**Hand-over after the visit: 12 V double-shaft bus servo**

The customer supplies joints, brackets and leads to builders of small robot arms and walking machines. They want a serial bus servo of 55 kg·cm for their existing brackets, carried in front and behind. Volume is 3,000 a year.

**Performance at 12 V**
- 1.32 N·m continuous, such as 1.35 kg on a 100 mm arm, and 5.39 N·m for pushes of up to half a second
- 330°/s unloaded, turning endlessly either way
- Absolute position in 4,096 steps a turn; backlash at most 0.7°

**Fit**
- Body 40 × 20 × 40 mm, with the shaft along one 40 mm side and its axis 10 mm from the end.
- The U-bracket's inner faces are 48.5 mm apart. Each arm has an 8 mm pilot bore and four M3 screws on a 14 mm circle, entering up to 3.5 mm.
- Customers also fit their own horns: standard 25-tooth, 5.9 mm spline, M3 centre screw.
- Body brackets use M2 threads. Front: corners on 36 × 16 mm, two 14 mm apart at 20 mm from the axis, one central at 27 mm. Rear: two 14 mm apart at 11 mm.
- At most 62 mm overall along the shaft, and 110 g complete.

**Electrical**
- 9 to 12.6 V, half-duplex TTL bus to 1 Mbit/s
- A three-pin, 2 mm pitch socket in each broad side, for daisy-chaining with existing leads; at most 3 A per servo

**Use**
- Dry indoor machines, 0 to 40 °C, on metal brackets. The machine's stop cuts the supply; no holding brake is needed.
- Builders replace worn gears themselves with hand tools.

**Cost**
- Works cost up to €75. They will pay for strength, not for appearance.

## Design

**1. What 5.39 N·m does inside a 20 mm width**

With 1 mm walls, the gears have 18 mm across. The last wheel gets 34 teeth of module 0.5 and is 17.5 mm over its tips. At peak its teeth carry 5.39 / 0.0085 = 634 N, or 675 N along the line of pressure; at rated load it is a quarter of that. This force sizes the shafts, bearings and steel.

**2. 378:1 in four spur stages**

A bought coreless motor, 17 × 20 mm, fits the width. It runs at 20,800 rpm, and 330°/s is 55 rpm, so the reduction is 378:1.

- A worm loses on efficiency. The motor gives 20.7 mN·m at 4 A, so the gears must pass 5.39 / (0.0207 × 378) = 69%. A worm of high reduction falls well short.
- Three spur stages don't fit. A module 0.3 wheel in this width has about 57 teeth, so 9:57 twice and 10:34 give only 136:1.
- A motor in line with the output loses on length. Motor and two bearings take 27 of the 40 mm, leaving 13 mm for gears, encoder, boards and covers.

Four stages do it: 9:48, 12:46, 9:49 and 10:34. At 72% efficiency, an estimate, they give 0.0207 × 378 × 0.72 = 5.6 N·m.

**3. Folding the train over the motor**

The gear axes lie in a row, 0, 11 and 19.7 mm from the output. The motor sits at 19.55 mm, under the second gear, which therefore can't have a shaft running down to the deck. A tower on the deck bridges the motor pinion and holds that gear's rear bush. The second wheel is a cup that turns round the tower. The first gear slides in under the tower and runs on the third pinion's long journal, which saves an axis.

**4. Teeth that must survive a stall**

Wheels and pinions on the gear axes are case-hardened 16MnCr5. Pinions have positive profile shift and wheels the same negative shift, so small pinions keep thick roots and the centres stay standard. The slow stages have wide faces, 3.4 and 5.5 mm.

I estimate 2,400 MPa on the slow stages' flanks at stall. That is their static limit, and the width allows no larger wheel. A clutch has no room either.

Each compound gear is a pinion pressed into a toothed hole in its wheel. The teeth drive, and the press only centres.

**5. Ball bearings for the output shaft, plain bushes for the pinions**

Two 618/6 bearings carry the output shaft, 15.8 mm apart. The last mesh puts 675 × 8.3 / 15.8 = 355 N on the lower and 320 N on the upper, against 440 N static. A 100 mm arm at peak adds 54 × 22.2 / 15.8 = 76 N to the upper: 396 N. A 50 mm arm on the disc or a horn alone would bring 471 N: missed. Either the upper bearing must become stronger, or the buyer must agree that short arms need the U-bracket and idler.

The second and third pinions are solid with their shafts and turn in four phosphor-bronze bushes. These fit 3.5 and 4.5 mm seats and suit the cost aim. The third pinion's long journal is the most stressed shaft: about 1,300 MPa in its R0.3 fillet at stall, an estimate to be tested.

**6. A bracket held at both ends**

The disc is stainless steel 303, because it passes the torque through its spline and M3 threads. Its socket is 0.01 mm tight, so it adds no backlash. The idler passes no torque, so it is aluminium on a plain flanged bush, which also saves cost. Its 7 mm washer passes the bracket's 8 mm bore.

**7. Position and power without a cable across the joint**

A potentiometer has a gap in its track, so the output carries a magnet, 1 mm from a 12-bit chip on the sensor board. Beside the motor a board can be only 17 × 17 mm, and the chip and two bus sockets take much of that. The motor drive therefore gets its own control board, 7 mm behind, joined by a plug strip 6.6 mm high. Two wires run in slack loops from it to the motor.

At 4 A the winding makes 4² × 1.75 = 28 W. Its 2.2 g of copper warms by 28 / (2.2 × 0.385) = 33 K a second, so the firmware, which isn't part of this design, must track the winding's heat and cut the current to 1 A at 130 °C.

**8. Three case pieces, milled**

Aluminium 6061 carries the motor's heat to the brackets. Die casting would need three tools for 3,000 sets a year, and the bearing seats would still be machined; the cost aim decides for milling. The split lies at the gear deck and behind the sensor board. Four M2 × 35 screws from the rear thread into the front cover's corners for 3 mm and leave 4 mm of thread for the bracket.

**Making**
- Case pieces: milled, with each piece's bearing and bush seats cut in one set-up; anodised.
- Output gear: turned, spline rolled, hobbed, case-hardened, ground.
- Wheels and pinions: turned, hobbed, case-hardened, ground; wheels also broached.
- Motor pinion: turned, broached and hobbed from tempered 42CrMo4.
- Bushes, idler, magnet carrier, spacers: turned; idler also tapped.
- Disc: turned, broached, tapped.
- Boards: FR4, surface-mounted parts soldered by reflow, sockets and plug strips soldered in their holes afterwards. Insulator: die-cut PET film.
- Bought: motor, ball bearings, idler bush, magnet, encoder chip, sockets, plug strips, screws, washer.

**Assembly and service**
1. Press bushes and bearings into the middle case and front cover.
2. Bond the pinion to the motor; insert the motor from behind and screw it from the deck.
3. Slide in the first gear, then fit the second gear, the output gear with its magnet, and the third gear. Grease each.
4. Lower the front cover.
5. Fit the sensor board with its spacers, plug on the control board, and fit both long screws.
6. Solder the motor wires; close the rear cover with four screws.
7. Fit idler and disc.

For new gears, remove the bracket, the disc and the four case screws. The front cover then lifts off, because the shaft is only a push fit in its bearing.

**Check against the brief**
- Body, axis, spline and M2 threads: met. A 0.3 mm nose round the shaft stands ahead of the front face, under the disc.
- Bracket: sizes met. The faces are 48.45 mm apart and the idler's play takes up the rest. Screws have at least 4.0 mm. The pilots stand 1.8 mm proud, so a one-piece bracket must spring open to go on, with both centre screws out; to be tested.
- Length: met, 56.2 mm of 62 mm, over both screw heads.
- Mass: met, about 95 g of 110 g, with disc, idler and their screws.
- Continuous torque: to be tested. 0.005 × 378 × 0.72 = 1.36 N·m leaves 3%, and the case needs its metal bracket to stay below 70 °C.
- Peak torque for half a second: 5.6 N·m calculated, and the winding gains 17 K. To be tested, as flanks and long journal have no reserve; how many pushes they bear before fatigue has to be worked out. Missed in pushes that turn well above 26°/s, and even at standstill once the winding is near 130 °C, where the limit on the supply current cuts the torque. This stays open: the motor must need less power for its torque, or the buyer must agree to slow pushes, and to less torque when the winding is hot.
- Speed: 20,800 / 378 × 6 = 330°/s, with no margin for gear drag, so just missed. The motor needs a slightly faster winding, chosen once the drag is measured; that costs torque per ampere, of which only 3% is spare.
- Endless turning, 4,096 steps: met; the controller counts whole turns only up to 7 each way.
- Backlash: estimated 0.5°; to be tested.
- Supply current: about 2.7 A at standstill and 12 V, an estimate. With 4 A in the motor it would pass 3 A when the servo turns, since the supply current then rises toward the motor's 4 A, and at 9 V even at standstill: 28 / 9 = 3.1 A before losses. The firmware must therefore also reckon the supply current from the motor's current and the bridge's duty, and lower the motor's limit to hold it at 3 A. That would meet the need at the cost of torque: at 12 V only 0.3 A is left for turning at full torque, and 0.3 × 12 / 0.0207 = 174 rad/s at the motor is 26°/s at the output. Near 130 °C the winding has 1.4 times its resistance, and 4 A would take 28 × 1.4 / 12 = 3.3 A before losses even at standstill; held to 3 A, the motor gets about 3.6 A and the output 5.6 × 3.6 / 4 = 5.0 to 5.1 N·m. A chain shares each socket's 3 A, and several servos together can overheat it. The instructions therefore demand a slow 2 A fuse where each chain is fed, since one of 3 A can carry 4.5 A for an hour; whether it bears pushes by several servos at once is to be tested.
- Sockets: place, pins and pitch met; their fit with the existing leads is to be tested. Bus speed and supply from 9 to 12.6 V: to be tested, once the boards' circuits are worked out; the model has only their connectors and the encoder chip.
- 0 to 40 °C: to be tested. The case isn't sealed, which dry indoor use allows.
- No brake: accepted; a loaded joint may sag without power, even onto a hand. Slow sinking is missed: the control board must short the motor through a resistor whenever the supply is off. The circuit has to work without power and is still to be worked out; a stop from full speed has to be tested, as it loads the gears.
- Gear change with hand tools: met for the gears on the three gear axes; a new output gear brings its own magnet, so neutral must be set again. Missed for the motor pinion, which is bonded to the motor and changes with it, by soldering. The motor's wires need a plug for 4 A at the control board, where room for it and for the braking resistor has to be worked out.
- Works cost: not costed, so €75 isn't shown; parts and labour have to be priced before release. Plain bushes, bought motor and bearings, and a case without casting tools serve it.

The model that follows doesn't yet contain the changes named above for speed, unpowered joints and motor exchange. All three hold up its release, and so do the peak torque, the bearing load from short arms, the boards' circuits, the firmware and the cost.

design.py (build123d, millimetres) builds the pieces and their assembly, and ends with product, the parts list, where each made piece names the folder of its shop programs. Its other words: bodies: what moves as one, the first standing still; joins: how the copies of a body hold; joints: a tree, each at 0 in the pose drawn; couples: gears, screws, belts and cables; cables: drawn only; order: each copy with the way it comes from, and how far; show: about six seconds of the product at work; yearly: how many are made in a year; spec: the ratings, loads, sizes and flows of such a product; drives: what moves each axis; tools: tool points with their payload. Part 1 of 2:

FILE: design.py
"""12 V double-shaft bus servo, 55 kg cm: coreless motor, four spur stages of 378:1, magnetic encoder, milled case.

Servo frame: the origin is where the output axis meets the rear face. X runs toward the motor, Y across the width,
Z along the shaft toward the output disc. Names that end in _Z are levels in this frame.
"""
import math
from typing import NamedTuple

from build123d import *


class Gear(NamedTuple):
    module: float
    teeth: int
    shift: float
    backlash: float = 0.0
    topping: float = 0.0  # the tips are cut back by this share of the module, to keep their land; negative, they stand higher for more overlap
    pressure_angle: float = 20

    @property
    def pitch_d(self):
        return self.module * self.teeth

    @property
    def tip_d(self):
        return self.module * (self.teeth + 2 + 2 * self.shift - 2 * self.topping)

    @property
    def root_d(self):
        return self.module * (self.teeth - 2.5 + 2 * self.shift)


# Case
LENGTH, WIDTH, DEPTH = 40, 20, 40
AXIS_FROM_END = 10
CASE_X = LENGTH / 2 - AXIS_FROM_END
CORNER_R, EDGE_BREAK, REAR_EDGE_BREAK = 2, 0.4, 0.25
REAR_H, MIDDLE_H, FRONT_H = 7.2, 17.5, 15.3
MIDDLE_Z, FRONT_Z = REAR_H, REAR_H + MIDDLE_H
CORNER_HOLES = [(CASE_X + sx * 18, sy * 8) for sx, sy in ((-1, -1), (1, -1), (1, 1), (-1, 1))]
MOUNT_HOLES, MOUNT_SINK_D = [(20, -7), (27, 0), (20, 7)], 2.2
REAR_MOUNT_HOLES = [(11, -7), (11, 7)]  # blind like those in front, in the solid between boards and motor
WINDOW_X, WINDOW_W, WINDOW_H = 4.5, 8.2, 5.2
WALL = 1.2
LEAD_IN = 0.3

# Threads, ISO metric coarse: size, pitch, tap drill, clearance hole
M16, M16_PITCH, M16_DRILL, M16_CLEAR = 1.6, 0.35, 1.25, 1.8
M2, M2_PITCH, M2_DRILL, M2_CLEAR = 2, 0.4, 1.6, 2.2
M3, M3_PITCH, M3_DRILL, M3_CLEAR = 3, 0.5, 2.5, 3.2

# Gear train, 48/9 x 46/12 x 49/9 x 34/10 = 378
# The two slow stages bear 1200 MPa on their flanks and 210 at their roots at rated load, and 2400 and 870 at stall
MOTOR_PINION, FIRST_WHEEL = Gear(0.3, 9, 0.5, topping=0.1), Gear(0.3, 48, -0.5, 0.02)
FIRST_PINION, SECOND_WHEEL = Gear(0.3, 12, 0.85, topping=0.15), Gear(0.3, 46, -0.85, 0.02, topping=-0.05)
SECOND_PINION, THIRD_WHEEL = Gear(0.3, 9, 0.5, topping=0.05), Gear(0.3, 49, -0.5, 0.015)
THIRD_PINION, OUTPUT_WHEEL = Gear(0.5, 10, 0.5, topping=0.05), Gear(0.5, 34, -0.5, 0.02)
MIDDLE_X = (THIRD_PINION.pitch_d + OUTPUT_WHEEL.pitch_d) / 2
FAR_X = MIDDLE_X + (SECOND_PINION.pitch_d + THIRD_WHEEL.pitch_d) / 2
MOTOR_X = MIDDLE_X + (MOTOR_PINION.pitch_d + FIRST_WHEEL.pitch_d) / 2

# Gear stack, from the deck forward
DECK_Z = 24.1
FIRST_Z, FIRST_FACE = 24.3, 0.9
SECOND_Z, SECOND_FACE = 25.4, 1.2
OUTPUT_Z, OUTPUT_FACE = 27, 5.5
THIRD_Z, THIRD_FACE = 32.7, 3.4
STACK_Z = THIRD_Z + THIRD_FACE
END_PLAY = 0.05
FIRST_OVERHANG = 0.2  # the first pinion stands past the second wheel, so that the third pinion's collar clears that wheel's teeth

# The second and the third pinion are cut on their shafts, whose ground journals turn in bronze bushes; the first gear runs
#   on the third pinion's rear journal. With the teeth's play this leaves 0.5 degrees of backlash at the output
MIDDLE_BORE, MIDDLE_SEAT_D, FAR_BORE, FAR_SEAT_D = 2.7, 4.5, 2, 3.5  # H6; the bushes are pressed in on a sizing mandrel
JOURNAL_PLAY, JOURNAL_R, PIN_LEAD_IN = 0.015, 0.2, 0.15
MIDDLE_JOURNAL_D, FAR_JOURNAL_D = MIDDLE_BORE - JOURNAL_PLAY, FAR_BORE - JOURNAL_PLAY
LONG_JOURNAL_R, FIRST_MOUTH = 0.3, 0.25  # the fillet at the third pinion's collar, and the chamfer in the first pinion that makes room for it
FIRST_RUN_D = 2.74  # too small to grind after hardening, so it has more play, which hardly shows at the output
BUSH_L, BUSH_PRESS, BUSH_PROUD, BUSH_LEAD_IN = 2.3, 0.03, 0.15, 0.2
BUSH_CLOSURE = 0.01  # solid bronze springs in behind the mandrel, so the bushes are reamed this much larger
BUSH_SEAT_DEPTH, JOURNAL_L = BUSH_L - BUSH_PROUD, BUSH_L - END_PLAY

# Compound gears: each pinion's teeth are ground down to a stub, which is pressed into a toothed hole in its wheel
FIRST_BORE, FIRST_STUB_D = 3.55, 4.1
SECOND_BORE, SECOND_STUB_D = 2.55, 3.1
THIRD_BORE, THIRD_STUB_D = 4.7, 5.6
STUB_PRESS, STUB_LEAD_IN = 0.02, 0.15
FIRST_PINION_L = SECOND_Z + SECOND_FACE + FIRST_OVERHANG - FIRST_Z
HUB_D, HUB_H, CUP_D, CUP_DEPTH, CUP_T, NECK_D = 8.4, 6.8, 6.8, 4, 1, 6
SECOND_PINION_Z = SECOND_Z + CUP_DEPTH
SECOND_PINION_L, SECOND_STUB_L = STACK_Z - SECOND_PINION_Z, HUB_H - CUP_DEPTH
THIRD_PINION_L = STACK_Z - OUTPUT_Z
THRUST_D, THRUST_L = 4, OUTPUT_Z - FIRST_Z - FIRST_PINION_L - END_PLAY  # the third pinion's collar, which keeps the first gear down
LONG_JOURNAL_L = OUTPUT_Z - FIRST_Z + JOURNAL_L

# Motor: coreless 17 x 20; its two M1.6 holes lie off the middle, so that it fits one way only
MOTOR_D, MOTOR_L, MOTOR_FACE_Z = 17, 20, 21.5
MOTOR_NOSE_D, MOTOR_NOSE_H, MOTOR_SHAFT_D, MOTOR_SHAFT_L, MOTOR_BEARING_D = 4, 0.8, 1.5, 3.6, 1.55
MOTOR_HOLES, MOTOR_THREAD_L, MOTOR_SCREW_L = [(1, -5.4), (1, 5.4)], 2.2, 4
MOTOR_FLANGE_T, MOTOR_CAP_H = 2.5, 2
MOTOR_TAGS, MOTOR_TAG_L, MOTOR_TAG_W, MOTOR_TAG_T, MOTOR_TAG_Z = [(-9, -2.8), (-9, 2.8)], 1.8, 1, 0.3, 0.5  # tips; z from the cap's end
WINDING_D, WINDING_BORE, WINDING_L, WINDING_HUB_T, COMMUTATOR_D, AIR_GAP = 14.6, 13, 14.9, 0.6, 3, 0.2
# Its pinion has a D-shaped bore, slides on up to the end of the shaft's flat, and is bonded
MOTOR_PINION_L, MOTOR_PINION_BORE, MOTOR_PINION_PILOT, MOTOR_PINION_MOUTH, FLAT_DEPTH = 2.4, 1.53, 1.1, 1.7, 0.2
MOTOR_PINION_Z = SECOND_Z - 2 * END_PLAY - MOTOR_PINION_L
FLAT_L = MOTOR_FACE_Z + MOTOR_SHAFT_L - MOTOR_PINION_Z - (MOTOR_PINION_MOUTH - MOTOR_SHAFT_D) / 2

# Ball bearings ISO 618/6, open, static rating 440 N; the last mesh puts 90 N on each at rated load and 360 N at most at stall
BEARING_BORE, BEARING_D, BEARING_W, INNER_RING_D, OUTER_LAND_D = 6, 13, 3.5, 8, 11
BEARING_SEAT_D, JOURNAL_D = 12.99, 5.995  # N7; the shaft is a push fit, so that the front cover lifts off
SHOULDER_D = 8.8
LOWER_BEARING_Z, UPPER_BEARING_Z = 20.5, STACK_Z + END_PLAY + BUSH_PROUD

# Output gear; its end is the servo standard spline, 25 teeth on 5.9
SPLINE_TEETH, SPLINE_D, SPLINE_ROOT_D, SPLINE_TIP_W, SPLINE_ROOT_W = 25, 5.9, 5.3, 0.15, 0.55
SHAFT_Z, SHAFT_END_Z, SPLINE_Z = 20.1, 45.1, 40.8
COLLAR_D, COLLAR_R, SHAFT_THREAD_L = 6.6, 0.3, 6.5
CARRIER_SEAT_D, CARRIER_SEAT_DEPTH = 4, 4
SHAFT_BORE, SHAFT_BORE_L = 3.8, 12
SHAFT_L = SHAFT_END_Z - SHAFT_Z
COLLAR_FROM, COLLAR_TO = LOWER_BEARING_Z + BEARING_W - SHAFT_Z, UPPER_BEARING_Z - 2 * END_PLAY - SHAFT_Z

# Output disc and idler, each with 4 x M3 on 14 round a pilot of 8; the bracket's screws may enter either by 4
DISC_D, DISC_T, DISC_Z, DISC_EDGE = 19, 2.9, 41.5, 0.3
DISC_BOSS_D, DISC_BOSS_H = 8, 1.8
BOLT_CIRCLE_D, BOLT_COUNT, BOLT_SINK_D, DISC_ANGLE = 14, 4, 3.2, -12
SOCKET_BORE, SOCKET_PRESS = 5.4, 0.01  # the centre screw draws the disc onto the spline
SOCKET_DEPTH, CHIP_GROOVE_D, CHIP_GROOVE_W = SHAFT_END_Z - DISC_Z, 6.1, 0.6
DISC_H = DISC_T + DISC_BOSS_H
CENTRE_SCREW_L, CENTRE_HEAD_D, CENTRE_HEAD_H = 6, 5, 1.7
FLANGED_BUSH_BORE, FLANGED_BUSH_OD, FLANGED_BUSH_L = 5, 6, 6  # the idler's bush
FLANGED_BUSH_FLANGE, FLANGED_BUSH_T, FLANGED_BUSH_CH = 10, 0.5, 0.3
IDLER_T, IDLER_HUB_H, IDLER_BORE = 3, 0.5, FLANGED_BUSH_OD
IDLER_GAP = END_PLAY + FLANGED_BUSH_T + IDLER_HUB_H
IDLER_BOSS_D, IDLER_BOSS_H = 4.95, FLANGED_BUSH_L + 2 * END_PLAY
WASHER_D, WASHER_T = 7, 0.5  # ISO 7089 M3; it passes the bracket's bore and bears on the bush's end

# Encoder magnet and its carrier
MAGNET_D, MAGNET_T, MAGNET_Z = 5, 2, 16
CARRIER_D, CARRIER_POCKET_D, CARRIER_POCKET_DEPTH, CARRIER_LEAD_IN = 5.9, 5.1, 1.8, 0.1
CARRIER_SPIGOT_D, CARRIER_SPIGOT_L = 3.96, 3.5
CARRIER_Z = MAGNET_Z + MAGNET_T - CARRIER_POCKET_DEPTH
CARRIER_SHOULDER = SHAFT_Z - CARRIER_Z

# Boards and what is soldered to them
BOARD_T, BOARD_GAP, BOARD_CORNER_R = 1, 0.3, 2.4
SENSOR_BOARD_Z, SPACER_L, SPACER_D, SPACER_BORE = 12.3, 7, 3.6, 1.7
# Each spacer's spigot is pressed through the sensor board, and dowels it to the ledge
SPIGOT_D, SPIGOT_L, SPIGOT_HOLE_D, SPIGOT_SEAT_D, SPIGOT_SEAT_DEPTH = 2.57, 2, 2.5, 2.6, 1.2
CONTROL_BOARD_Z = SENSOR_BOARD_Z - SPACER_L - BOARD_T
BOARD_HOLES = [(-2.5, -6.3), (-2.5, 6.3)]
BOARD_SCREW_L, BOARD_THREAD_L, BOARD_DRILL_L = 14, 5.6, 6.2
HEADER_X, HEADER_PITCH, HEADER_HOLE, HEADER_PIN = -6.1, 2, 0.8, 0.5
HEADER_BAR_H, HEADER_MATING_L, HEADER_TAIL, RECEPTACLE_H = 2, 4, 2.4, 4.6
WIRE_HOLES, WIRE_HOLE, WIRE_D, WIRE_BEND_R, WIRE_LOOP_X = [(7.4, -1.4), (7.4, 1.4)], 0.8, 0.8, 2.4, 3.5
CHIP_L, CHIP_W, CHIP_H, CHIP_SPAN, CHIP_PITCH = 4.9, 3.9, 1.7, 6, 1.27  # SOIC-8
FILM_T = 0.2

# Bus sockets of the PH form: three pins at 2 mm, side entry, with the sizes of JST's S3B-PH-K
PH_PITCH, PH_W, PH_H, PH_L, PH_WALL = 2, 7.9, 4.8, 6, 0.5
PH_MOUTH, PH_HEEL, PH_SLOT_W, PH_PIN, PH_PIN_HEIGHT, PH_TAIL, PH_HOLE = 6.25, 1.35, 2.8, 0.5, 3.1, 3.4, 0.75
PH_ROW_Y = WIDTH / 2 - 0.1 - PH_MOUTH

# Inside of the front cover, from its seam
GEAR_ROOM_R, GEAR_ROOM_DEPTH = WIDTH / 2 - 1, 10.2
WHEEL_ROOM_R, PINION_ROOM_D, WHEEL_ROOM_DEPTH = 8.8, 9.6, UPPER_BEARING_Z - FRONT_Z
UPPER_SEAT_DEPTH = WHEEL_ROOM_DEPTH + BEARING_W
NOSE_D, NOSE_H = 15, 0.3
CORNER_THREAD_L, MOUNT_THREAD_L, MOUNT_DRILL_L = 7, 3, 4.2

# Inside of the middle case
RIM_R, RIM_H, DECK_R = GEAR_ROOM_R - 0.025, 1.5, 7.9
TOWER_D, TOWER_Z = 6.4, SECOND_PINION_Z - END_PLAY - BUSH_PROUD
SLOT_D, SLOT_H = 15.2, 1.5
MOTOR_POCKET_D, MOTOR_PILOT_D, SPOT_FACE_D, SPOT_FACE_DEPTH = 17.1, 4.04, 3.6, 0.3
ROOM_HALF, ROOM_END_X, ROOM_CORNER, ROOM_R = WIDTH / 2 - WALL, 9.15, 4.4, 2.6
LEDGE_Z, CEILING_Z, LEDGE_X = SENSOR_BOARD_Z + BOARD_T, 19.7, -0.4
PEGS, PEG_D, PEG_HOLE_D, PEG_H, PEG_HOLE_DEPTH = [(11, -7.6), (11, 7.6)], 1.96, 2, 1.2, 2.2

# Inside of the rear cover
CHANNEL_END_X, WAIST_R = 14, 0.4
CASE_SCREW_L, CASE_HEAD_D, CASE_HEAD_H, COUNTERBORE_D, COUNTERBORE_DEPTH = 35, 3, 0.9, 3.1, 1

UP = (Align.CENTER, Align.CENTER, Align.MIN)
DOWN = (Align.CENTER, Align.CENTER, Align.MAX)


def both_sides(half):
    """A closed outline of corners (x, y, radius), anticlockwise, from its half at +Y, which is listed toward +X."""
    return [(x, -y, r) for x, y, r in half] + half[::-1]


def board_room(inset=0.0, radius=ROOM_R):
    """Half of the room for the boards; its slanted corners pass the case screws."""
    side, corner = ROOM_HALF - inset, ROOM_CORNER - inset * math.tan(math.radians(22.5))
    return [(-side, corner, radius), (-corner, side, radius), (ROOM_END_X - inset, side, radius)]


def tray(inset=0.0):
    """The board room with the channel that leads the wires to the motor."""
    channel = [(ROOM_END_X - inset, ROOM_CORNER - inset, WAIST_R + inset), (CHANNEL_END_X - inset, ROOM_CORNER - inset, ROOM_R - inset)]
    return both_sides(board_room(inset, ROOM_R - inset) + channel)


CASE_OUTLINE = both_sides([(CASE_X - LENGTH / 2, WIDTH / 2, CORNER_R), (CASE_X + LENGTH / 2, WIDTH / 2, CORNER_R)])
BOARD_ROOM = both_sides(board_room())
BOARD_OUTLINE = both_sides(board_room(BOARD_GAP, BOARD_CORNER_R))
ENCODER_ROOM = both_sides([(-ROOM_HALF, ROOM_CORNER, ROOM_R), (LEDGE_X, ROOM_CORNER, 1.5), (LEDGE_X, ROOM_HALF, ROOM_R), (ROOM_END_X - 0.8, ROOM_HALF, ROOM_R)])
MOTOR_ROOM = both_sides([(MOTOR_X - ROOM_HALF, 4, ROOM_R), (MOTOR_X - 4, ROOM_HALF, ROOM_R), (2 * CASE_X + ROOM_CORNER, ROOM_HALF, ROOM_R), (2 * CASE_X + ROOM_HALF, ROOM_CORNER, ROOM_R)])
MOTOR_SCREWS = [(MOTOR_X + x, y) for x, y in MOTOR_HOLES]
PIN_SEATS = [(MIDDLE_X, MIDDLE_SEAT_D), (FAR_X, FAR_SEAT_D)]  # place and diameter
HEADER_PINS = [(x * HEADER_PITCH, y * HEADER_PITCH) for x in (-0.5, 0.5) for y in (-1.5, -0.5, 0.5, 1.5)]
PH_PINS = [(k * PH_PITCH, 0) for k in (-1, 0, 1)]


def outline(corners, z=0):
    """Sketch of a polygon with rounded corners, at height z."""
    with BuildSketch(Plane.XY.offset(z)) as sketch:
        Polygon(*[(x, y) for x, y, _ in corners], align=None)
        for x, y, radius in corners:
            fillet(sketch.vertices().sort_by_distance((x, y, 0))[0], radius)
    return sketch.sketch


def stadium(radius, z=0, to=FAR_X):
    """Sketch of the slot that reaches from the output axis to another gear's, at height z."""
    with BuildSketch(Plane.XY.offset(z)) as sketch:
        with Locations((to / 2, 0)):
            SlotCenterToCenter(to, 2 * radius)
    return sketch.sketch


def polar(radius, angle):
    return radius * math.cos(angle), radius * math.sin(angle)


def half_tooth(gear, radius):
    """Half the angle that an involute tooth fills at this radius."""
    alpha = math.radians(gear.pressure_angle)
    roll = math.acos(min(1, gear.pitch_d / 2 * math.cos(alpha) / radius))
    at_pitch = (math.pi / 2 + 2 * gear.shift * math.tan(alpha)) / gear.teeth - gear.backlash / gear.pitch_d
    return at_pitch + (math.tan(alpha) - alpha) - (math.tan(roll) - roll)


def tooth_gaps(gear, z=0):
    """Sketch of the gaps between the teeth, at height z; a tooth stands on +X."""
    root, tip = gear.root_d / 2, gear.tip_d / 2 + 0.02
    start = gear.pitch_d / 2 * math.cos(math.radians(gear.pressure_angle))
    flank = [polar(r, math.pi / gear.teeth - half_tooth(gear, r)) for r in (start, (2 * start + tip) / 3, tip)]
    with BuildSketch() as gap:
        with BuildLine():
            ThreePointArc(*flank)
            mirror(about=Plane.XZ)
            ThreePointArc(flank[0], (root, 0), (flank[0][0], -flank[0][1]))  # round root
            Polyline(flank[2], (tip + gear.module, 0), (flank[2][0], -flank[2][1]))
        make_face()
    with BuildSketch(Plane.XY.offset(z)) as gaps:
        with PolarLocations(0, gear.teeth, start_angle=180 / gear.teeth):
            add(gap.sketch)
    return gaps.sketch


def serration(press=0.0):
    """Corners of the 25-tooth spline; with press, those of the socket, whose gaps are so much narrower than the teeth."""
    root, tip = SPLINE_ROOT_D / 2, SPLINE_D / 2
    tooth = [(root, press - SPLINE_ROOT_W), (tip, press - SPLINE_TIP_W), (tip, SPLINE_TIP_W - press), (root, SPLINE_ROOT_W - press)]
    return [polar(r, 2 * math.pi * k / SPLINE_TEETH + width / 2 / r) for k in range(SPLINE_TEETH) for r, width in tooth]


def toothed_hole(pinion, bore, stub_d):
    """Corners of the broach that opens a wheel's bore to take the pinion's stub: tight on the lands, line to line on the flanks."""
    inner, outer = bore / 2 - 0.02, (stub_d - STUB_PRESS) / 2
    flank = [(r, half_tooth(pinion, r)) for r in (inner, (inner + outer) / 2, outer)]
    tooth = [(r, -angle) for r, angle in flank] + [(outer, 0)] + flank[::-1]
    return [polar(r, 2 * math.pi * k / pinion.teeth + angle) for k in range(pinion.teeth) for r, angle in tooth]


def flatted_bore():
    """Corners of the broach for the motor pinion's bore; the flat lies toward +X."""
    r, facets = MOTOR_PINION_BORE / 2, 24
    start = math.acos((r - FLAT_DEPTH) / r)
    return [polar(r, start + 2 * (math.pi - start) * k / facets) for k in range(facets + 1)]


def rims(part, diameter, z):
    """The circular edges of this diameter at height z."""
    return [e for e in part.edges().filter_by(GeomType.CIRCLE) if abs(2 * e.radius - diameter) < 1e-4 and abs(e.arc_center.Z - z) < 1e-4]


def border(part, z):
    """The edges round the largest flat face at height z."""
    return part.faces().filter_by(Plane.XY).filter_by_position(Axis.Z, z - 1e-4, z + 1e-4).sort_by(SortBy.AREA)[-1].outer_wire().edges()


def places(points, z):
    return [(x, y, z) for x, y in points]


def make_front_cover():
    """Gear cover with the upper bearing seat and both bush seats; z = 0 is its seam."""
    with BuildPart() as cover:
        extrude(outline(CASE_OUTLINE), FRONT_H)
        chamfer(border(cover, FRONT_H), EDGE_BREAK)
        with Locations((0, 0, FRONT_H)):
            Cylinder(NOSE_D / 2, NOSE_H, align=UP)
        extrude(stadium(GEAR_ROOM_R), GEAR_ROOM_DEPTH, mode=Mode.SUBTRACT)
        chamfer(cover.faces().sort_by(Axis.Z)[0].inner_wires()[0].edges(), LEAD_IN)
        extrude(stadium(WHEEL_ROOM_R, to=MIDDLE_X), WHEEL_ROOM_DEPTH, mode=Mode.SUBTRACT)
        with Locations((FAR_X, 0)):
            Cylinder(PINION_ROOM_D / 2, WHEEL_ROOM_DEPTH, align=UP, mode=Mode.SUBTRACT)
        Cylinder(BEARING_SEAT_D / 2, UPPER_SEAT_DEPTH, align=UP, mode=Mode.SUBTRACT)
        chamfer(rims(cover, BEARING_SEAT_D, WHEEL_ROOM_DEPTH), LEAD_IN)
        Hole(SHOULDER_D / 2)
        for x, diameter in PIN_SEATS:
            with Locations((x, 0, WHEEL_ROOM_DEPTH)):
                Cylinder(diameter / 2, BUSH_SEAT_DEPTH, align=UP, mode=Mode.SUBTRACT)
            chamfer(rims(cover, diameter, WHEEL_ROOM_DEPTH), BUSH_LEAD_IN)
        with Locations(*CORNER_HOLES):
            Cylinder(M2_CLEAR / 2, FRONT_H - CORNER_THREAD_L, align=UP, mode=Mode.SUBTRACT)
            Hole(M2 / 2)
        with Locations(*places(MOUNT_HOLES, FRONT_H)):
            Cylinder(M2 / 2, MOUNT_THREAD_L, align=DOWN, mode=Mode.SUBTRACT)
            Cylinder(M2_DRILL / 2, MOUNT_DRILL_L, align=DOWN, mode=Mode.SUBTRACT)
        chamfer(rims(cover, M2, FRONT_H), (MOUNT_SINK_D - M2) / 2)
    return cover.part


def make_middle_case():
    """Gear deck in front, motor pocket and board room behind; z = 0 is its rear seam."""
    deck, tower, rim = DECK_Z - MIDDLE_Z, TOWER_Z - MIDDLE_Z, MIDDLE_H + RIM_H
    with BuildPart() as case:
        extrude(outline(CASE_OUTLINE), MIDDLE_H)
        # rim that centres the front cover, and the deck inside it
        extrude(stadium(RIM_R, MIDDLE_H), RIM_H)
        chamfer(border(case, rim), LEAD_IN)
        extrude(stadium(DECK_R, deck), rim - deck, mode=Mode.SUBTRACT)
        # tower for the second gear: it bridges the motor pinion, and the first wheel runs in its slot
        with Locations((FAR_X, 0, deck)):
            Cylinder(TOWER_D / 2, tower - deck, align=UP)
        with Locations((MIDDLE_X, 0, deck)):
            Cylinder(SLOT_D / 2, SLOT_H, align=UP, mode=Mode.SUBTRACT)
        for (x, diameter), top in zip(PIN_SEATS, (deck, tower)):
            with Locations((x, 0, top)):
                Cylinder(diameter / 2, BUSH_SEAT_DEPTH, align=DOWN, mode=Mode.SUBTRACT)
            chamfer(rims(case, diameter, top), BUSH_LEAD_IN)
        with Locations((0, 0, deck)):
            Cylinder(BEARING_SEAT_D / 2, DECK_Z - LOWER_BEARING_Z, align=DOWN, mode=Mode.SUBTRACT)
        chamfer(rims(case, BEARING_SEAT_D, deck), LEAD_IN)
        Hole(SHOULDER_D / 2)
        # motor pocket and pilot
        with Locations((MOTOR_X, 0)):
            Cylinder(MOTOR_POCKET_D / 2, MOTOR_FACE_Z - MIDDLE_Z, align=UP, mode=Mode.SUBTRACT)
            Cylinder(MOTOR_PILOT_D / 2, deck + SLOT_H, align=UP, mode=Mode.SUBTRACT)
        chamfer(rims(case, MOTOR_POCKET_D, 0), LEAD_IN)
        with Locations(*places(MOTOR_SCREWS, deck)):
            Hole(M16_CLEAR / 2)
            Cylinder(SPOT_FACE_D / 2, SPOT_FACE_DEPTH, align=DOWN, mode=Mode.SUBTRACT)
        # board room, its ledges and the socket windows
        extrude(outline(BOARD_ROOM), LEDGE_Z - MIDDLE_Z, mode=Mode.SUBTRACT)
        extrude(outline(ENCODER_ROOM), CEILING_Z - MIDDLE_Z, mode=Mode.SUBTRACT)
        with Locations((WINDOW_X, 0)):
            Box(WINDOW_W, WIDTH, WINDOW_H, align=UP, mode=Mode.SUBTRACT)
        with Locations(*places(BOARD_HOLES, LEDGE_Z - MIDDLE_Z)):
            Cylinder(M16 / 2, BOARD_THREAD_L, align=UP, mode=Mode.SUBTRACT)
            Cylinder(M16_DRILL / 2, BOARD_DRILL_L, align=UP, mode=Mode.SUBTRACT)
            Cylinder(SPIGOT_SEAT_D / 2, SPIGOT_SEAT_DEPTH, align=UP, mode=Mode.SUBTRACT)
        chamfer(rims(case, SPIGOT_SEAT_D, LEDGE_Z - MIDDLE_Z), PIN_LEAD_IN)
        with Locations(*CORNER_HOLES):
            Hole(M2_CLEAR / 2)
        with Locations(*PEGS):
            Cylinder(PEG_HOLE_D / 2, PEG_HOLE_DEPTH, align=UP, mode=Mode.SUBTRACT)
        chamfer(rims(case, PEG_HOLE_D, 0), BUSH_LEAD_IN)
    return case.part


def make_rear_cover():
    """Tray for the control board and the motor's end, with the idler's boss; z = 0 is the rear face."""
    with BuildPart() as cover:
        extrude(outline(CASE_OUTLINE), REAR_H)
        chamfer(border(cover, 0), REAR_EDGE_BREAK)
        extrude(outline(tray(), WALL), REAR_H, mode=Mode.SUBTRACT)
        extrude(outline(MOTOR_ROOM, WALL), REAR_H, mode=Mode.SUBTRACT)
        with Locations(*places(PEGS, REAR_H)):
            Cylinder(PEG_D / 2, PEG_H, align=UP)
        chamfer(rims(cover, PEG_D, REAR_H + PEG_H), LEAD_IN)
        Cylinder(IDLER_BOSS_D / 2, IDLER_BOSS_H, align=DOWN)
        chamfer(rims(cover, IDLER_BOSS_D, -IDLER_BOSS_H), LEAD_IN)
        Hole(M3 / 2)
        with Locations(*REAR_MOUNT_HOLES):
            Cylinder(M2 / 2, MOUNT_THREAD_L, align=UP, mode=Mode.SUBTRACT)
            Cylinder(M2_DRILL / 2, MOUNT_DRILL_L, align=UP, mode=Mode.SUBTRACT)
        chamfer(rims(cover, M2, 0), (MOUNT_SINK_D - M2) / 2)
        with Locations(*CORNER_HOLES):
            Hole(M2_CLEAR / 2)
            Cylinder(COUNTERBORE_D / 2, COUNTERBORE_DEPTH, align=UP, mode=Mode.SUBTRACT)
    return cover.part


def make_output_gear():
    """Last wheel in one with the output shaft; z = 0 is its inner end."""
    with BuildPart() as gear:
        Cylinder(JOURNAL_D / 2, SPLINE_Z - SHAFT_Z, align=UP)
        with BuildSketch(Plane.XY.offset(SPLINE_Z - SHAFT_Z)):
            Polygon(*serration(), align=None)
        extrude(amount=SHAFT_END_Z - SPLINE_Z)
        with Locations((0, 0, COLLAR_FROM)):
            Cylinder(COLLAR_D / 2, COLLAR_TO - COLLAR_FROM, align=UP)
        with Locations((0, 0, OUTPUT_Z - SHAFT_Z)):
            Cylinder(OUTPUT_WHEEL.tip_d / 2, OUTPUT_FACE, align=UP)
        fillet(rims(gear, COLLAR_D, OUTPUT_Z - SHAFT_Z) + rims(gear, COLLAR_D, OUTPUT_Z + OUTPUT_FACE - SHAFT_Z), COLLAR_R)
        with BuildSketch(Plane.XZ):  # lead-in on the spline
            Polygon((SPLINE_D / 2 - LEAD_IN - 0.1, SHAFT_L), (SPLINE_D / 2 + 0.1, SHAFT_L), (SPLINE_D / 2 + 0.1, SHAFT_L - LEAD_IN - 0.2), align=None)
        revolve(axis=Axis.Z, mode=Mode.SUBTRACT)
        Hole(M3_DRILL / 2)
        Cylinder(SHAFT_BORE / 2, SHAFT_BORE_L, align=UP, mode=Mode.SUBTRACT)
        Cylinder(CARRIER_SEAT_D / 2, CARRIER_SEAT_DEPTH, align=UP, mode=Mode.SUBTRACT)
        with Locations((0, 0, SHAFT_L)):
            Cylinder(M3 / 2, SHAFT_THREAD_L, align=DOWN, mode=Mode.SUBTRACT)
        chamfer(rims(gear, JOURNAL_D, 0) + rims(gear, CARRIER_SEAT_D, 0), LEAD_IN)
        extrude(tooth_gaps(OUTPUT_WHEEL, OUTPUT_Z - SHAFT_Z), OUTPUT_FACE, mode=Mode.SUBTRACT)
    return gear.part


def flat_wheel(gear, face, pinion, bore, stub_d, mouth):
    """A plain wheel; its pinion comes in at the face at height mouth."""
    with BuildPart() as wheel:
        Cylinder(gear.tip_d / 2, face, align=UP)
        Hole(bore / 2)
        chamfer(rims(wheel, bore, mouth), STUB_LEAD_IN)
        with BuildSketch():
            Polygon(*toothed_hole(pinion, bore, stub_d), align=None)
        extrude(amount=face, mode=Mode.SUBTRACT)
        extrude(tooth_gaps(gear), face, mode=Mode.SUBTRACT)
    return wheel.part


def make_first_wheel():
    return flat_wheel(FIRST_WHEEL, FIRST_FACE, FIRST_PINION, FIRST_BORE, FIRST_STUB_D, FIRST_FACE)


def make_third_wheel():
    return flat_wheel(THIRD_WHEEL, THIRD_FACE, THIRD_PINION, THIRD_BORE, THIRD_STUB_D, 0)


def make_second_wheel():
    """Cup-shaped wheel that runs round the tower."""
    with BuildPart() as wheel:
        Cylinder(SECOND_WHEEL.tip_d / 2, SECOND_FACE, align=UP)
        Cylinder(HUB_D / 2, CUP_DEPTH + CUP_T, align=UP)
        Cylinder(NECK_D / 2, HUB_H, align=UP)
        Cylinder(CUP_D / 2, CUP_DEPTH, align=UP, mode=Mode.SUBTRACT)
        Hole(SECOND_BORE / 2)
        chamfer(rims(wheel, NECK_D, HUB_H) + rims(wheel, HUB_D, CUP_DEPTH + CUP_T) + rims(wheel, CUP_D, 0), LEAD_IN)
        chamfer(rims(wheel, SECOND_BORE, HUB_H), STUB_LEAD_IN)
        with BuildSketch():
            Polygon(*toothed_hole(SECOND_PINION, SECOND_BORE, SECOND_STUB_D), align=None)
        extrude(amount=HUB_H, mode=Mode.SUBTRACT)
        extrude(tooth_gaps(SECOND_WHEEL), SECOND_FACE, mode=Mode.SUBTRACT)
    return wheel.part


def make_first_pinion():
    """It runs on the third pinion's journal; z = 0 is the end of its stub."""
    with BuildPart() as pinion:
        Cylinder(FIRST_STUB_D / 2, FIRST_FACE, align=UP)
        with Locations((0, 0, FIRST_FACE)):
            Cylinder(FIRST_PINION.tip_d / 2, FIRST_PINION_L - FIRST_FACE, align=UP)
        Hole(FIRST_RUN_D / 2)
        chamfer(rims(pinion, FIRST_STUB_D, 0), STUB_LEAD_IN)
        chamfer(rims(pinion, FIRST_RUN_D, 0), PIN_LEAD_IN)
        chamfer(rims(pinion, FIRST_RUN_D, FIRST_PINION_L), FIRST_MOUTH)
        extrude(tooth_gaps(FIRST_PINION), FIRST_PINION_L, mode=Mode.SUBTRACT)
    return pinion.part


def make_second_pinion():
    """Cut on its shaft; z = 0 is the end of its stub."""
    with BuildPart() as pinion:
        with Locations((0, 0, -JOURNAL_L)):
            Cylinder(FAR_JOURNAL_D / 2, SECOND_PINION_L + 2 * JOURNAL_L, align=UP)
        Cylinder(SECOND_STUB_D / 2, SECOND_STUB_L, align=UP)
        with Locations((0, 0, SECOND_STUB_L)):
            Cylinder(SECOND_PINION.tip_d / 2, SECOND_PINION_L - SECOND_STUB_L, align=UP)
        chamfer(rims(pinion, SECOND_STUB_D, 0), STUB_LEAD_IN)
        chamfer(rims(pinion, FAR_JOURNAL_D, -JOURNAL_L) + rims(pinion, FAR_JOURNAL_D, SECOND_PINION_L + JOURNAL_L), PIN_LEAD_IN)
        fillet(rims(pinion, FAR_JOURNAL_D, 0) + rims(pinion, FAR_JOURNAL_D, SECOND_PINION_L), JOURNAL_R / 2)
        extrude(tooth_gaps(SECOND_PINION), SECOND_PINION_L, mode=Mode.SUBTRACT)
    return pinion.part


def make_third_pinion():
    """Cut on its shaft; z = 0 is the end of its stub. The long journal also carries the first gear."""
    with BuildPart() as pinion:
        with Locations((0, 0, -JOURNAL_L)):
            Cylinder(MIDDLE_JOURNAL_D / 2, JOURNAL_L + THIRD_PINION_L + LONG_JOURNAL_L, align=UP)
        Cylinder(THRUST_D / 2, THIRD_PINION_L + THRUST_L, align=UP)
        Cylinder(THIRD_STUB_D / 2, THIRD_FACE, align=UP)
        with Locations((0, 0, THIRD_FACE)):
            Cylinder(THIRD_PINION.tip_d / 2, THIRD_PINION_L - THIRD_FACE, align=UP)
        chamfer(rims(pinion, THIRD_STUB_D, 0), STUB_LEAD_IN)
        chamfer(rims(pinion, MIDDLE_JOURNAL_D, -JOURNAL_L) + rims(pinion, MIDDLE_JOURNAL_D, THIRD_PINION_L + LONG_JOURNAL_L), PIN_LEAD_IN)
        fillet(rims(pinion, MIDDLE_JOURNAL_D, 0), JOURNAL_R)
        fillet(rims(pinion, MIDDLE_JOURNAL_D, THIRD_PINION_L + THRUST_L), LONG_JOURNAL_R)
        extrude(tooth_gaps(THIRD_PINION), THIRD_PINION_L, mode=Mode.SUBTRACT)
    return pinion.part


def make_motor_pinion():
    with BuildPart() as pinion:
        Cylinder(MOTOR_PINION.tip_d / 2, MOTOR_PINION_L, align=UP)
        Hole(MOTOR_PINION_PILOT / 2)
        chamfer(rims(pinion, MOTOR_PINION_PILOT, 0), (MOTOR_PINION_MOUTH - MOTOR_PINION_PILOT) / 2)
        with BuildSketch():
            Circle(MOTOR_PINION_BORE / 2)
            with Locations((MOTOR_PINION_BORE / 2, 0)):
                Rectangle(2 * FLAT_DEPTH, MOTOR_PINION_BORE, mode=Mode.SUBTRACT)
        extrude(amount=MOTOR_PINION_L, mode=Mode.SUBTRACT)
        extrude(tooth_gaps(MOTOR_PINION), MOTOR_PINION_L, mode=Mode.SUBTRACT)
    return pinion.part


def pin_bush(seat, bore):
    """Bearing of a pinion's journal; its end at the top is the gear's thrust face."""
    with BuildPart() as bush:
        Cylinder((seat + BUSH_PRESS) / 2, BUSH_L, align=UP)
        Hole((bore + BUSH_CLOSURE) / 2)
        chamfer(rims(bush, seat + BUSH_PRESS, 0), BUSH_LEAD_IN)
        chamfer(rims(bush, bore + BUSH_CLOSURE, BUSH_L), PIN_LEAD_IN)
    return bush.part


def make_middle_bush():
    return pin_bush(MIDDLE_SEAT_D, MIDDLE_BORE)


def make_far_bush():
    return pin_bush(FAR_SEAT_D, FAR_BORE)


def make_output_disc():
    """z = 0 is the face toward the case."""
    with BuildPart() as disc:
        Cylinder(DISC_D / 2, DISC_T, align=UP)
        Cylinder(DISC_BOSS_D / 2, DISC_H, align=UP)
        chamfer(rims(disc, DISC_D, 0) + rims(disc, DISC_D, DISC_T) + rims(disc, DISC_BOSS_D, DISC_H), DISC_EDGE)
        fillet(rims(disc, DISC_BOSS_D, DISC_T), 0.2)
        Hole(M3_CLEAR / 2)
        Cylinder(SOCKET_BORE / 2, SOCKET_DEPTH, align=UP, mode=Mode.SUBTRACT)
        chamfer(rims(disc, SOCKET_BORE, 0), LEAD_IN)
        with Locations((0, 0, SOCKET_DEPTH)):
            Cylinder(CHIP_GROOVE_D / 2, CHIP_GROOVE_W, align=DOWN, mode=Mode.SUBTRACT)
        with BuildSketch():
            Polygon(*serration(SOCKET_PRESS), align=None)
        extrude(amount=SOCKET_DEPTH - CHIP_GROOVE_W, mode=Mode.SUBTRACT)
        with Locations((0, 0, DISC_T)), PolarLocations(BOLT_CIRCLE_D / 2, BOLT_COUNT):
            CounterSinkHole(M3 / 2, BOLT_SINK_D / 2, counter_sink_angle=90)
    return disc.part


def make_idler():
    """It has the disc's pilot outside, and a hub for the bush's flange inside; z = 0 is the rim's face toward the case."""
    with BuildPart() as idler:
        Cylinder(DISC_D / 2, IDLER_T, align=UP)
        Cylinder(DISC_BOSS_D / 2, IDLER_T + DISC_BOSS_H, align=UP)
        Cylinder(FLANGED_BUSH_FLANGE / 2, IDLER_HUB_H, align=DOWN)
        Hole(IDLER_BORE / 2)
        chamfer(rims(idler, DISC_D, 0) + rims(idler, DISC_D, IDLER_T) + rims(idler, DISC_BOSS_D, IDLER_T + DISC_BOSS_H) + rims(idler, IDLER_BORE, -IDLER_HUB_H), DISC_EDGE)
        with Locations((0, 0, IDLER_T)), PolarLocations(BOLT_CIRCLE_D / 2, BOLT_COUNT):
            CounterSinkHole(M3 / 2, BOLT_SINK_D / 2, counter_sink_angle=90)
    return idler.part


def make_magnet_carrier():
    """Slim enough to pass the lower bearing with the shaft; z = 0 is the mouth of the magnet's cup."""
    with BuildPart() as carrier:
        Cylinder(CARRIER_D / 2, CARRIER_SHOULDER, align=UP)
        Cylinder(CARRIER_SPIGOT_D / 2, CARRIER_SHOULDER + CARRIER_SPIGOT_L, align=UP)
        Cylinder(CARRIER_POCKET_D / 2, CARRIER_POCKET_DEPTH, align=UP, mode=Mode.SUBTRACT)
        chamfer(rims(carrier, CARRIER_SPIGOT_D, CARRIER_SHOULDER + CARRIER_SPIGOT_L) + rims(carrier, CARRIER_D, CARRIER_SHOULDER), LEAD_IN)
        chamfer(rims(carrier, CARRIER_POCKET_D, 0), CARRIER_LEAD_IN)
    return carrier.part


def make_insulator():
    with BuildPart() as film:
        extrude(outline(tray(BOARD_GAP)), FILM_T)
    return film.part


def make_board_spacer():
    """z = 0 is its shoulder on the sensor board."""
    with BuildPart() as spacer:
        Cylinder(SPACER_D / 2, SPACER_L, align=DOWN)
        Cylinder(SPIGOT_D / 2, SPIGOT_L, align=UP)
        Hole(SPACER_BORE / 2)
        chamfer(rims(spacer, SPIGOT_D, SPIGOT_L), BUSH_LEAD_IN)
        chamfer(rims(spacer, SPACER_BORE, -SPACER_L), LEAD_IN)
    return spacer.part


def bare_board(hole):
    """Outline, screw holes and header holes, which both boards share."""
    with BuildPart() as board:
        extrude(outline(BOARD_OUTLINE), BOARD_T)
        with Locations(*BOARD_HOLES):
            Hole(hole / 2)
        with Locations((HEADER_X, 0)), Locations(*HEADER_PINS):
            Hole(HEADER_HOLE / 2)
    return board.part


def make_sensor_board():
    with BuildPart() as board:
        add(bare_board(SPIGOT_HOLE_D))
        with Locations((WINDOW_X, -PH_ROW_Y), (WINDOW_X, PH_ROW_Y)), Locations(*PH_PINS):
            Hole(PH_HOLE / 2)
    return board.part


def make_control_board():
    with BuildPart() as board:
        add(bare_board(M16_CLEAR))
        with Locations(*WIRE_HOLES):
            Hole(WIRE_HOLE / 2)
    return board.part


# Bought parts

def make_motor_can():
    """Return tube with the fixed magnet inside; z = 0 is the mounting face."""
    with BuildPart() as can:
        Cylinder(MOTOR_D / 2, MOTOR_L - MOTOR_CAP_H, align=DOWN)
        Cylinder(MOTOR_NOSE_D / 2, MOTOR_NOSE_H, align=UP)
        chamfer(rims(can, MOTOR_D, 0) + rims(can, MOTOR_NOSE_D, MOTOR_NOSE_H), BUSH_LEAD_IN)
        with Locations((0, 0, -MOTOR_FLANGE_T)):
            Cylinder(WINDING_D / 2 + AIR_GAP, MOTOR_L, align=DOWN, mode=Mode.SUBTRACT)
            Cylinder(WINDING_BORE / 2 - AIR_GAP, WINDING_L - WINDING_HUB_T, align=DOWN)
        Hole(MOTOR_BEARING_D / 2)
        with Locations(*MOTOR_HOLES):
            Cylinder(M16 / 2, MOTOR_THREAD_L, align=DOWN, mode=Mode.SUBTRACT)
    return can.part


def make_motor_cap():
    """Brush cap with two solder tags in its side, in the motor's coordinates."""
    with BuildPart() as cap:
        with Locations((0, 0, -MOTOR_L)):
            Cylinder(MOTOR_D / 2 - 0.1, MOTOR_CAP_H, align=UP)
        with Locations((0, 0, MOTOR_CAP_H - MOTOR_L)):
            Cylinder(COMMUTATOR_D / 2 + AIR_GAP, MOTOR_CAP_H - 0.6, align=DOWN, mode=Mode.SUBTRACT)
        with Locations(*places(MOTOR_TAGS, MOTOR_TAG_Z - MOTOR_L)):
            Box(MOTOR_TAG_L, MOTOR_TAG_W, MOTOR_TAG_T, align=(Align.MIN, Align.CENTER, Align.CENTER))
    return cap.part


def make_motor_winding():
    """Self-supporting copper cup with its commutator, in the motor's coordinates."""
    with BuildPart() as cup:
        with Locations((0, 0, -MOTOR_FLANGE_T - AIR_GAP)):
            Cylinder(WINDING_D / 2, WINDING_L, align=DOWN)
            Cylinder(COMMUTATOR_D / 2, MOTOR_L - MOTOR_FLANGE_T - 1, align=DOWN)
            Cylinder(WINDING_BORE / 2, WINDING_L - WINDING_HUB_T, align=DOWN, mode=Mode.SUBTRACT)
        Hole(MOTOR_SHAFT_D / 2)
    return cup.part


def make_motor_shaft():
    """Its end has a flat for the pinion."""
    with BuildPart() as shaft:
        with Locations((0, 0, MOTOR_SHAFT_L)):
            Cylinder(MOTOR_SHAFT_D / 2, MOTOR_SHAFT_L + MOTOR_L - 1, align=DOWN)
        chamfer(rims(shaft, MOTOR_SHAFT_D, MOTOR_SHAFT_L), PIN_LEAD_IN)
        with Locations((MOTOR_SHAFT_D / 2, 0, MOTOR_SHAFT_L)):
            Box(2 * FLAT_DEPTH, MOTOR_SHAFT_D, FLAT_L, align=DOWN, mode=Mode.SUBTRACT)
    return shaft.part


def make_bearing_outer_ring():
    with BuildPart() as ring:
        Cylinder(BEARING_D / 2, BEARING_W, align=UP)
        chamfer(ring.edges().filter_by(GeomType.CIRCLE), 0.15)
        Hole(INNER_RING_D / 2 + 0.03)
        with Locations((0, 0, 0), (0, 0, BEARING_W)):  # balls and cage lie back
            Cylinder(OUTER_LAND_D / 2, 0.4, mode=Mode.SUBTRACT)
    return ring.part


def make_bearing_inner_ring():
    with BuildPart() as ring:
        Cylinder(INNER_RING_D / 2, BEARING_W, align=UP)
        Hole(BEARING_BORE / 2)
        chamfer(rims(ring, BEARING_BORE, 0) + rims(ring, BEARING_BORE, BEARING_W), 0.15)
    return ring.part


def make_idler_bush():
    """z = 0 is the face of its flange that seats on the idler."""
    with BuildPart() as bush:
        with Locations((0, 0, FLANGED_BUSH_T - FLANGED_BUSH_L)):
            Cylinder(FLANGED_BUSH_OD / 2, FLANGED_BUSH_L, align=UP)
        chamfer(bush.edges().filter_by(GeomType.CIRCLE).sort_by(Axis.Z)[0], FLANGED_BUSH_CH, FLANGED_BUSH_CH * math.tan(math.radians(30)), reference=bush.faces().filter_by(GeomType.CYLINDER)[0])
        Cylinder(FLANGED_BUSH_FLANGE / 2, FLANGED_BUSH_T, align=UP)
        Hole(FLANGED_BUSH_BORE / 2)
        chamfer(rims(bush, FLANGED_BUSH_BORE, FLANGED_BUSH_T), 0.3 * FLANGED_BUSH_T)
        fillet(rims(bush, FLANGED_BUSH_FLANGE, FLANGED_BUSH_T), 0.2 * FLANGED_BUSH_T)
    return bush.part


def make_idler_washer():
    with BuildPart() as washer:
        Cylinder(WASHER_D / 2, WASHER_T, align=UP)
        Hole(M3_CLEAR / 2)
    return washer.part


def make_magnet():
    with BuildPart() as magnet:
        Cylinder(MAGNET_D / 2, MAGNET_T, align=UP)
        chamfer(magnet.edges().filter_by(GeomType.CIRCLE), 0.15)
    return magnet.part


def pan_screw(size, length, head_d, head_h):
    """Pan head with a cross recess; z = 0 is the face that bears."""
    with BuildPart() as screw:
        Cylinder(head_d / 2, head_h, align=UP)
        fillet(rims(screw, head_d, head_h), 0.55 * head_h)
        Cylinder(size / 2, length, align=DOWN)
        chamfer(rims(screw, size, -length), 0.12 * size)
        for plane in (Plane.XZ, Plane.YZ):
            with BuildSketch(plane):
                Polygon((-0.3 * head_d, head_h), (-0.1 * head_d, 0.2 * head_h), (0.1 * head_d, 0.2 * head_h), (0.3 * head_d, head_h), align=None)
            extrude(amount=0.065 * head_d, both=True, mode=Mode.SUBTRACT)
        with Locations((0, 0, head_h)):
            Cone(0.08 * head_d, 0.18 * head_d, 0.8 * head_h, align=DOWN, mode=Mode.SUBTRACT)
    return screw.part


def make_centre_screw():
    return pan_screw(M3, CENTRE_SCREW_L, CENTRE_HEAD_D, CENTRE_HEAD_H)


def make_case_screw():
    return pan_screw(M2, CASE_SCREW_L, CASE_HEAD_D, CASE_HEAD_H)


def make_motor_screw():
    return pan_screw(M16, MOTOR_SCREW_L, 3.2, 1.3)


def make_board_screw():
    return pan_screw(M16, BOARD_SCREW_L, 3.2, 1.3)


def make_socket_housing():
    """Side-entry housing: z = 0 is the board, the middle pin's tail is at the origin, the mouth looks along +Y."""
    mouth, back = (Align.CENTER, Align.MAX, Align.MIN), PH_MOUTH - PH_L
    with BuildPart() as housing:
        with Locations((0, PH_MOUTH)):
            Box(PH_W, PH_L, PH_H, align=mouth)
        with Locations(((PH_WALL - PH_W) / 2, back), ((PH_W - PH_WALL) / 2, back)):  # heels
            Box(PH_WALL, PH_HEEL + back, PH_PIN_HEIGHT + 0.6, align=mouth)
        with Locations((0, PH_MOUTH, PH_WALL)):
            Box(PH_W - 2 * PH_WALL, PH_L - 1.2, PH_H - 2 * PH_WALL, align=mouth, mode=Mode.SUBTRACT)
            Box(PH_SLOT_W, PH_L - 1.2, PH_H, align=mouth, mode=Mode.SUBTRACT)  # keyway
        with Locations((0, PH_MOUTH, PH_H / 2)):  # notches for the plug's ribs
            Box(PH_W, 1, PH_H / 2 - PH_WALL, align=mouth, mode=Mode.SUBTRACT)
        fillet(housing.edges().filter_by(Axis.X).filter_by_position(Axis.Z, PH_H / 2 - 0.1, PH_H / 2 + 0.1), 0.4)
        with Locations((-2.7, PH_MOUTH - 2, PH_H / 2), (2.7, PH_MOUTH - 2, PH_H / 2)):  # windows for its detents
            Box(0.9, 2.4, PH_H, align=mouth, mode=Mode.SUBTRACT)
        with Locations(*places(PH_PINS, PH_PIN_HEIGHT)):
            Box(PH_PIN, PH_L, PH_PIN, mode=Mode.SUBTRACT)
    return housing.part


def make_socket_pins():
    with BuildPart() as pins:
        with Locations(*places(PH_PINS, PH_PIN_HEIGHT)):
            Box(PH_PIN, PH_PIN, PH_PIN_HEIGHT + PH_TAIL, align=DOWN)
        with Locations(*[(x, -PH_PIN / 2, PH_PIN_HEIGHT) for x, _ in PH_PINS]):
            Box(PH_PIN, PH_MOUTH - 0.3, PH_PIN, align=(Align.CENTER, Align.MIN, Align.CENTER))
        chamfer(pins.edges().group_by(Axis.Y)[-1], 0.12)
    return pins.part


def make_board_header():
    """Pin header 2 x 4; z = 0 is the board."""
    with BuildPart() as header:
        Box(2 * HEADER_PITCH, 4 * HEADER_PITCH, HEADER_BAR_H, align=UP)
        with Locations(*places(HEADER_PINS, -HEADER_TAIL)):
            Box(HEADER_PIN, HEADER_PIN, HEADER_TAIL + HEADER_BAR_H + HEADER_MATING_L, align=UP)
    return header.part

def make_board_receptacle():
    """Socket strip 2 x 4; z = 0 is the board."""
    with BuildPart() as strip:
        Box(2 * HEADER_PITCH, 4 * HEADER_PITCH, RECEPTACLE_H, align=UP)
        with Locations(*HEADER_PINS):
            Box(HEADER_PIN, HEADER_PIN, HEADER_TAIL, align=DOWN)
        with Locations(*places(HEADER_PINS, RECEPTACLE_H)):
            Box(HEADER_PIN, HEADER_PIN, HEADER_MATING_L, align=DOWN, mode=Mode.SUBTRACT)
    return strip.part


def make_encoder_chip():
    with BuildPart() as chip:
        with Locations((0, 0, 0.2)):
            Box(CHIP_W, CHIP_L, CHIP_H - 0.2, align=UP)
        with GridLocations((CHIP_SPAN + CHIP_W) / 2, CHIP_PITCH, 2, 4):
            Box((CHIP_SPAN - CHIP_W) / 2, 0.4, 0.25, align=UP)
        with GridLocations(CHIP_W + 0.2, CHIP_PITCH, 2, 4):
            Box(0.25, 0.4, 1, align=UP)
    return chip.part


STANDING = Plane(origin=(DEPTH, 0, LENGTH - AXIS_FROM_END), x_dir=(0, 0, -1), z_dir=(-1, 0, 0)).location
FORWARD, REARWARD, SHAFT_WAY = [-1, 0, 0], [1, 0, 0], [-1, 0, 0]


def at(x, y, z, turn=0):
    """A place in the servo frame, with the piece's z toward the front."""
    return STANDING * Pos(x, y, z) * Rot(0, 0, turn)


def turned_over(x, y, z, turn=0):
    """The same, with the piece's z toward the rear."""
    return at(x, y, z, turn) * Rot(0, 180, 0)


def meshed(wheel, angle, pinion, side):
    """The angle at which a gear meshes with one that stands at this angle; side is 0 if it lies toward +X of that one, else 180."""
    return (180 - side + (180 - wheel.teeth * (angle - side)) / pinion.teeth) % (360 / pinion.teeth)


def spot(x, y, z):
    return [round(v, 3) for v in at(x, y, z).position]


if __name__ == "__main__":
    middle_bush, far_bush, outer_ring, inner_ring = make_middle_bush(), make_far_bush(), make_bearing_outer_ring(), make_bearing_inner_ring()
    housing, pins, spacer = make_socket_housing(), make_socket_pins(), make_board_spacer()
    case_screw, motor_screw, board_screw, centre_screw = make_case_screw(), make_motor_screw(), make_board_screw(), make_centre_screw()
    sockets = [turned_over(WINDOW_X, PH_ROW_Y, SENSOR_BOARD_Z), turned_over(WINDOW_X, -PH_ROW_Y, SENSOR_BOARD_Z, 180)]
    third_angle = meshed(OUTPUT_WHEEL, DISC_ANGLE, THIRD_PINION, 0)
    second_angle = meshed(THIRD_WHEEL, third_angle, SECOND_PINION, 0)
    first_angle = meshed(SECOND_WHEEL, second_angle, FIRST_PINION, 180)
    rotor_angle = meshed(FIRST_WHEEL, first_angle, MOTOR_PINION, 0)
    cover_seat_z = FRONT_Z + WHEEL_ROOM_DEPTH + BUSH_SEAT_DEPTH
    assembly = Compound(children=[
        at(0, 0, MIDDLE_Z) * make_middle_case(),  # Middle case-1
        at(0, 0, FRONT_Z) * make_front_cover(),  # Front cover-1
        at(0, 0, 0) * make_rear_cover(),  # Rear cover-1
        *[turned_over(x, y, COUNTERBORE_DEPTH) * case_screw for x, y in CORNER_HOLES],  # Case screw
        at(MIDDLE_X, 0, DECK_Z - BUSH_SEAT_DEPTH) * middle_bush,  # Middle bush-1
        turned_over(MIDDLE_X, 0, cover_seat_z) * middle_bush,  # Middle bush-2
        at(FAR_X, 0, TOWER_Z - BUSH_SEAT_DEPTH) * far_bush,  # Far bush-1
        turned_over(FAR_X, 0, cover_seat_z) * far_bush,  # Far bush-2
        *[at(0, 0, z) * outer_ring for z in (LOWER_BEARING_Z, UPPER_BEARING_Z)],  # Bearing outer ring
        *[at(0, 0, z) * inner_ring for z in (LOWER_BEARING_Z, UPPER_BEARING_Z)],  # Bearing inner ring
        at(MOTOR_X, 0, MOTOR_FACE_Z) * make_motor_can(),  # Motor can-1
        at(MOTOR_X, 0, MOTOR_FACE_Z) * make_motor_cap(),  # Motor cap-1
        at(MOTOR_X, 0, MOTOR_FACE_Z) * make_motor_winding(),  # Motor winding-1
        at(MOTOR_X, 0, MOTOR_FACE_Z, rotor_angle) * make_motor_shaft(),  # Motor shaft-1
        *[at(x, y, DECK_Z - SPOT_FACE_DEPTH) * motor_screw for x, y in MOTOR_SCREWS],  # Motor screw
        at(MOTOR_X, 0, MOTOR_PINION_Z, rotor_angle) * make_motor_pinion(),  # Motor pinion-1
        at(MIDDLE_X, 0, FIRST_Z, first_angle) * make_first_wheel(),  # First wheel-1
        at(MIDDLE_X, 0, FIRST_Z, first_angle) * make_first_pinion(),  # First pinion-1
        at(FAR_X, 0, SECOND_Z, second_angle) * make_second_wheel(),  # Second wheel-1
        at(FAR_X, 0, SECOND_PINION_Z, second_angle) * make_second_pinion(),  # Second pinion-1
        at(MIDDLE_X, 0, THIRD_Z, third_angle) * make_third_wheel(),  # Third wheel-1
        turned_over(MIDDLE_X, 0, STACK_Z, third_angle) * make_third_pinion(),  # Third pinion-1
        at(0, 0, SHAFT_Z, DISC_ANGLE) * make_output_gear(),  # Output gear-1
        at(0, 0, DISC_Z, DISC_ANGLE) * make_output_disc(),  # Output disc-1
        at(0, 0, DISC_Z + DISC_H, 45) * centre_screw,  # Centre screw-1
        at(0, 0, CARRIER_Z) * make_magnet_carrier(),  # Magnet carrier-1
        at(0, 0, MAGNET_Z) * make_magnet(),  # Magnet-1
        at(0, 0, SENSOR_BOARD_Z) * make_sensor_board(),  # Sensor board-1
        at(0, 0, LEDGE_Z) * make_encoder_chip(),  # Encoder chip-1
        *[place * housing for place in sockets],  # Socket housing
        *[place * pins for place in sockets],  # Socket pins
        turned_over(HEADER_X, 0, SENSOR_BOARD_Z) * make_board_header(),  # Board header-1
        at(HEADER_X, 0, CONTROL_BOARD_Z + BOARD_T) * make_board_receptacle(),  # Board receptacle-1
        at(0, 0, CONTROL_BOARD_Z) * make_control_board(),  # Control board-1
        *[at(x, y, SENSOR_BOARD_Z) * spacer for x, y in BOARD_HOLES],  # Board spacer
        *[turned_over(x, y, CONTROL_BOARD_Z) * board_screw for x, y in BOARD_HOLES],  # Board screw
        at(0, 0, WALL) * make_insulator(),  # Insulator-1
        turned_over(0, 0, -IDLER_GAP, DISC_ANGLE) * make_idler(),  # Idler-1
        at(0, 0, IDLER_HUB_H - IDLER_GAP) * make_idler_bush(),  # Idler bush-1
        turned_over(0, 0, -IDLER_BOSS_H) * make_idler_washer(),  # Idler washer-1
        turned_over(0, 0, -IDLER_BOSS_H - WASHER_T) * centre_screw,  # Centre screw-2
    ])


def copies(name, count):
    return [f"{name}-{k + 1}" for k in range(count)]


def male(size, pitch, length):
    return [{"male": True, "d": size, "pitch": pitch, "from": [0, 0, 0], "to": [0, 0, -length]}]


def put(names, way, travel=20):
    return {"put": names, "from": way, "travel": travel}


def hinge(name, body, x, z):
    return {"name": name, "type": "hinge", "on": "case", "moves": body, "at": spot(x, 0, z), "axis": SHAFT_WAY}


def mesh(follows, drive, pinion, wheel, between):
    return {"follows": follows, "drive": drive, "ratio": -wheel.teeth / pinion.teeth, "between": between}


def motor_wire(k, colour):
    """From the board's hole in a slack loop over the insulator to the motor's tag."""
    (x, y), (tag_x, tag_y), z = WIRE_HOLES[k], MOTOR_TAGS[k], CONTROL_BOARD_Z - WIRE_BEND_R
    side, up, down = math.copysign(1, y), [0, 0, 1], [0, 0, -1]
    way = [(spot(x, y, CONTROL_BOARD_Z), REARWARD), (spot(x - WIRE_BEND_R, y, z), up), (spot(WIRE_LOOP_X, y, z), up),
           (spot(WIRE_LOOP_X - WIRE_BEND_R, y + side * WIRE_BEND_R, z), [0, side, 0]), (spot(WIRE_LOOP_X, y + 2 * side * WIRE_BEND_R, z), down),
           (spot(MOTOR_X + tag_x, tag_y, MOTOR_FACE_Z - MOTOR_L + MOTOR_TAG_Z), down)]
    return {"d": WIRE_D, "finish": colour, "through": [["case", place, heading] for place, heading in way]}


GEAR_STEEL, TEMPERED_STEEL = "case-hardening steel 16MnCr5", "alloy steel 42CrMo4"
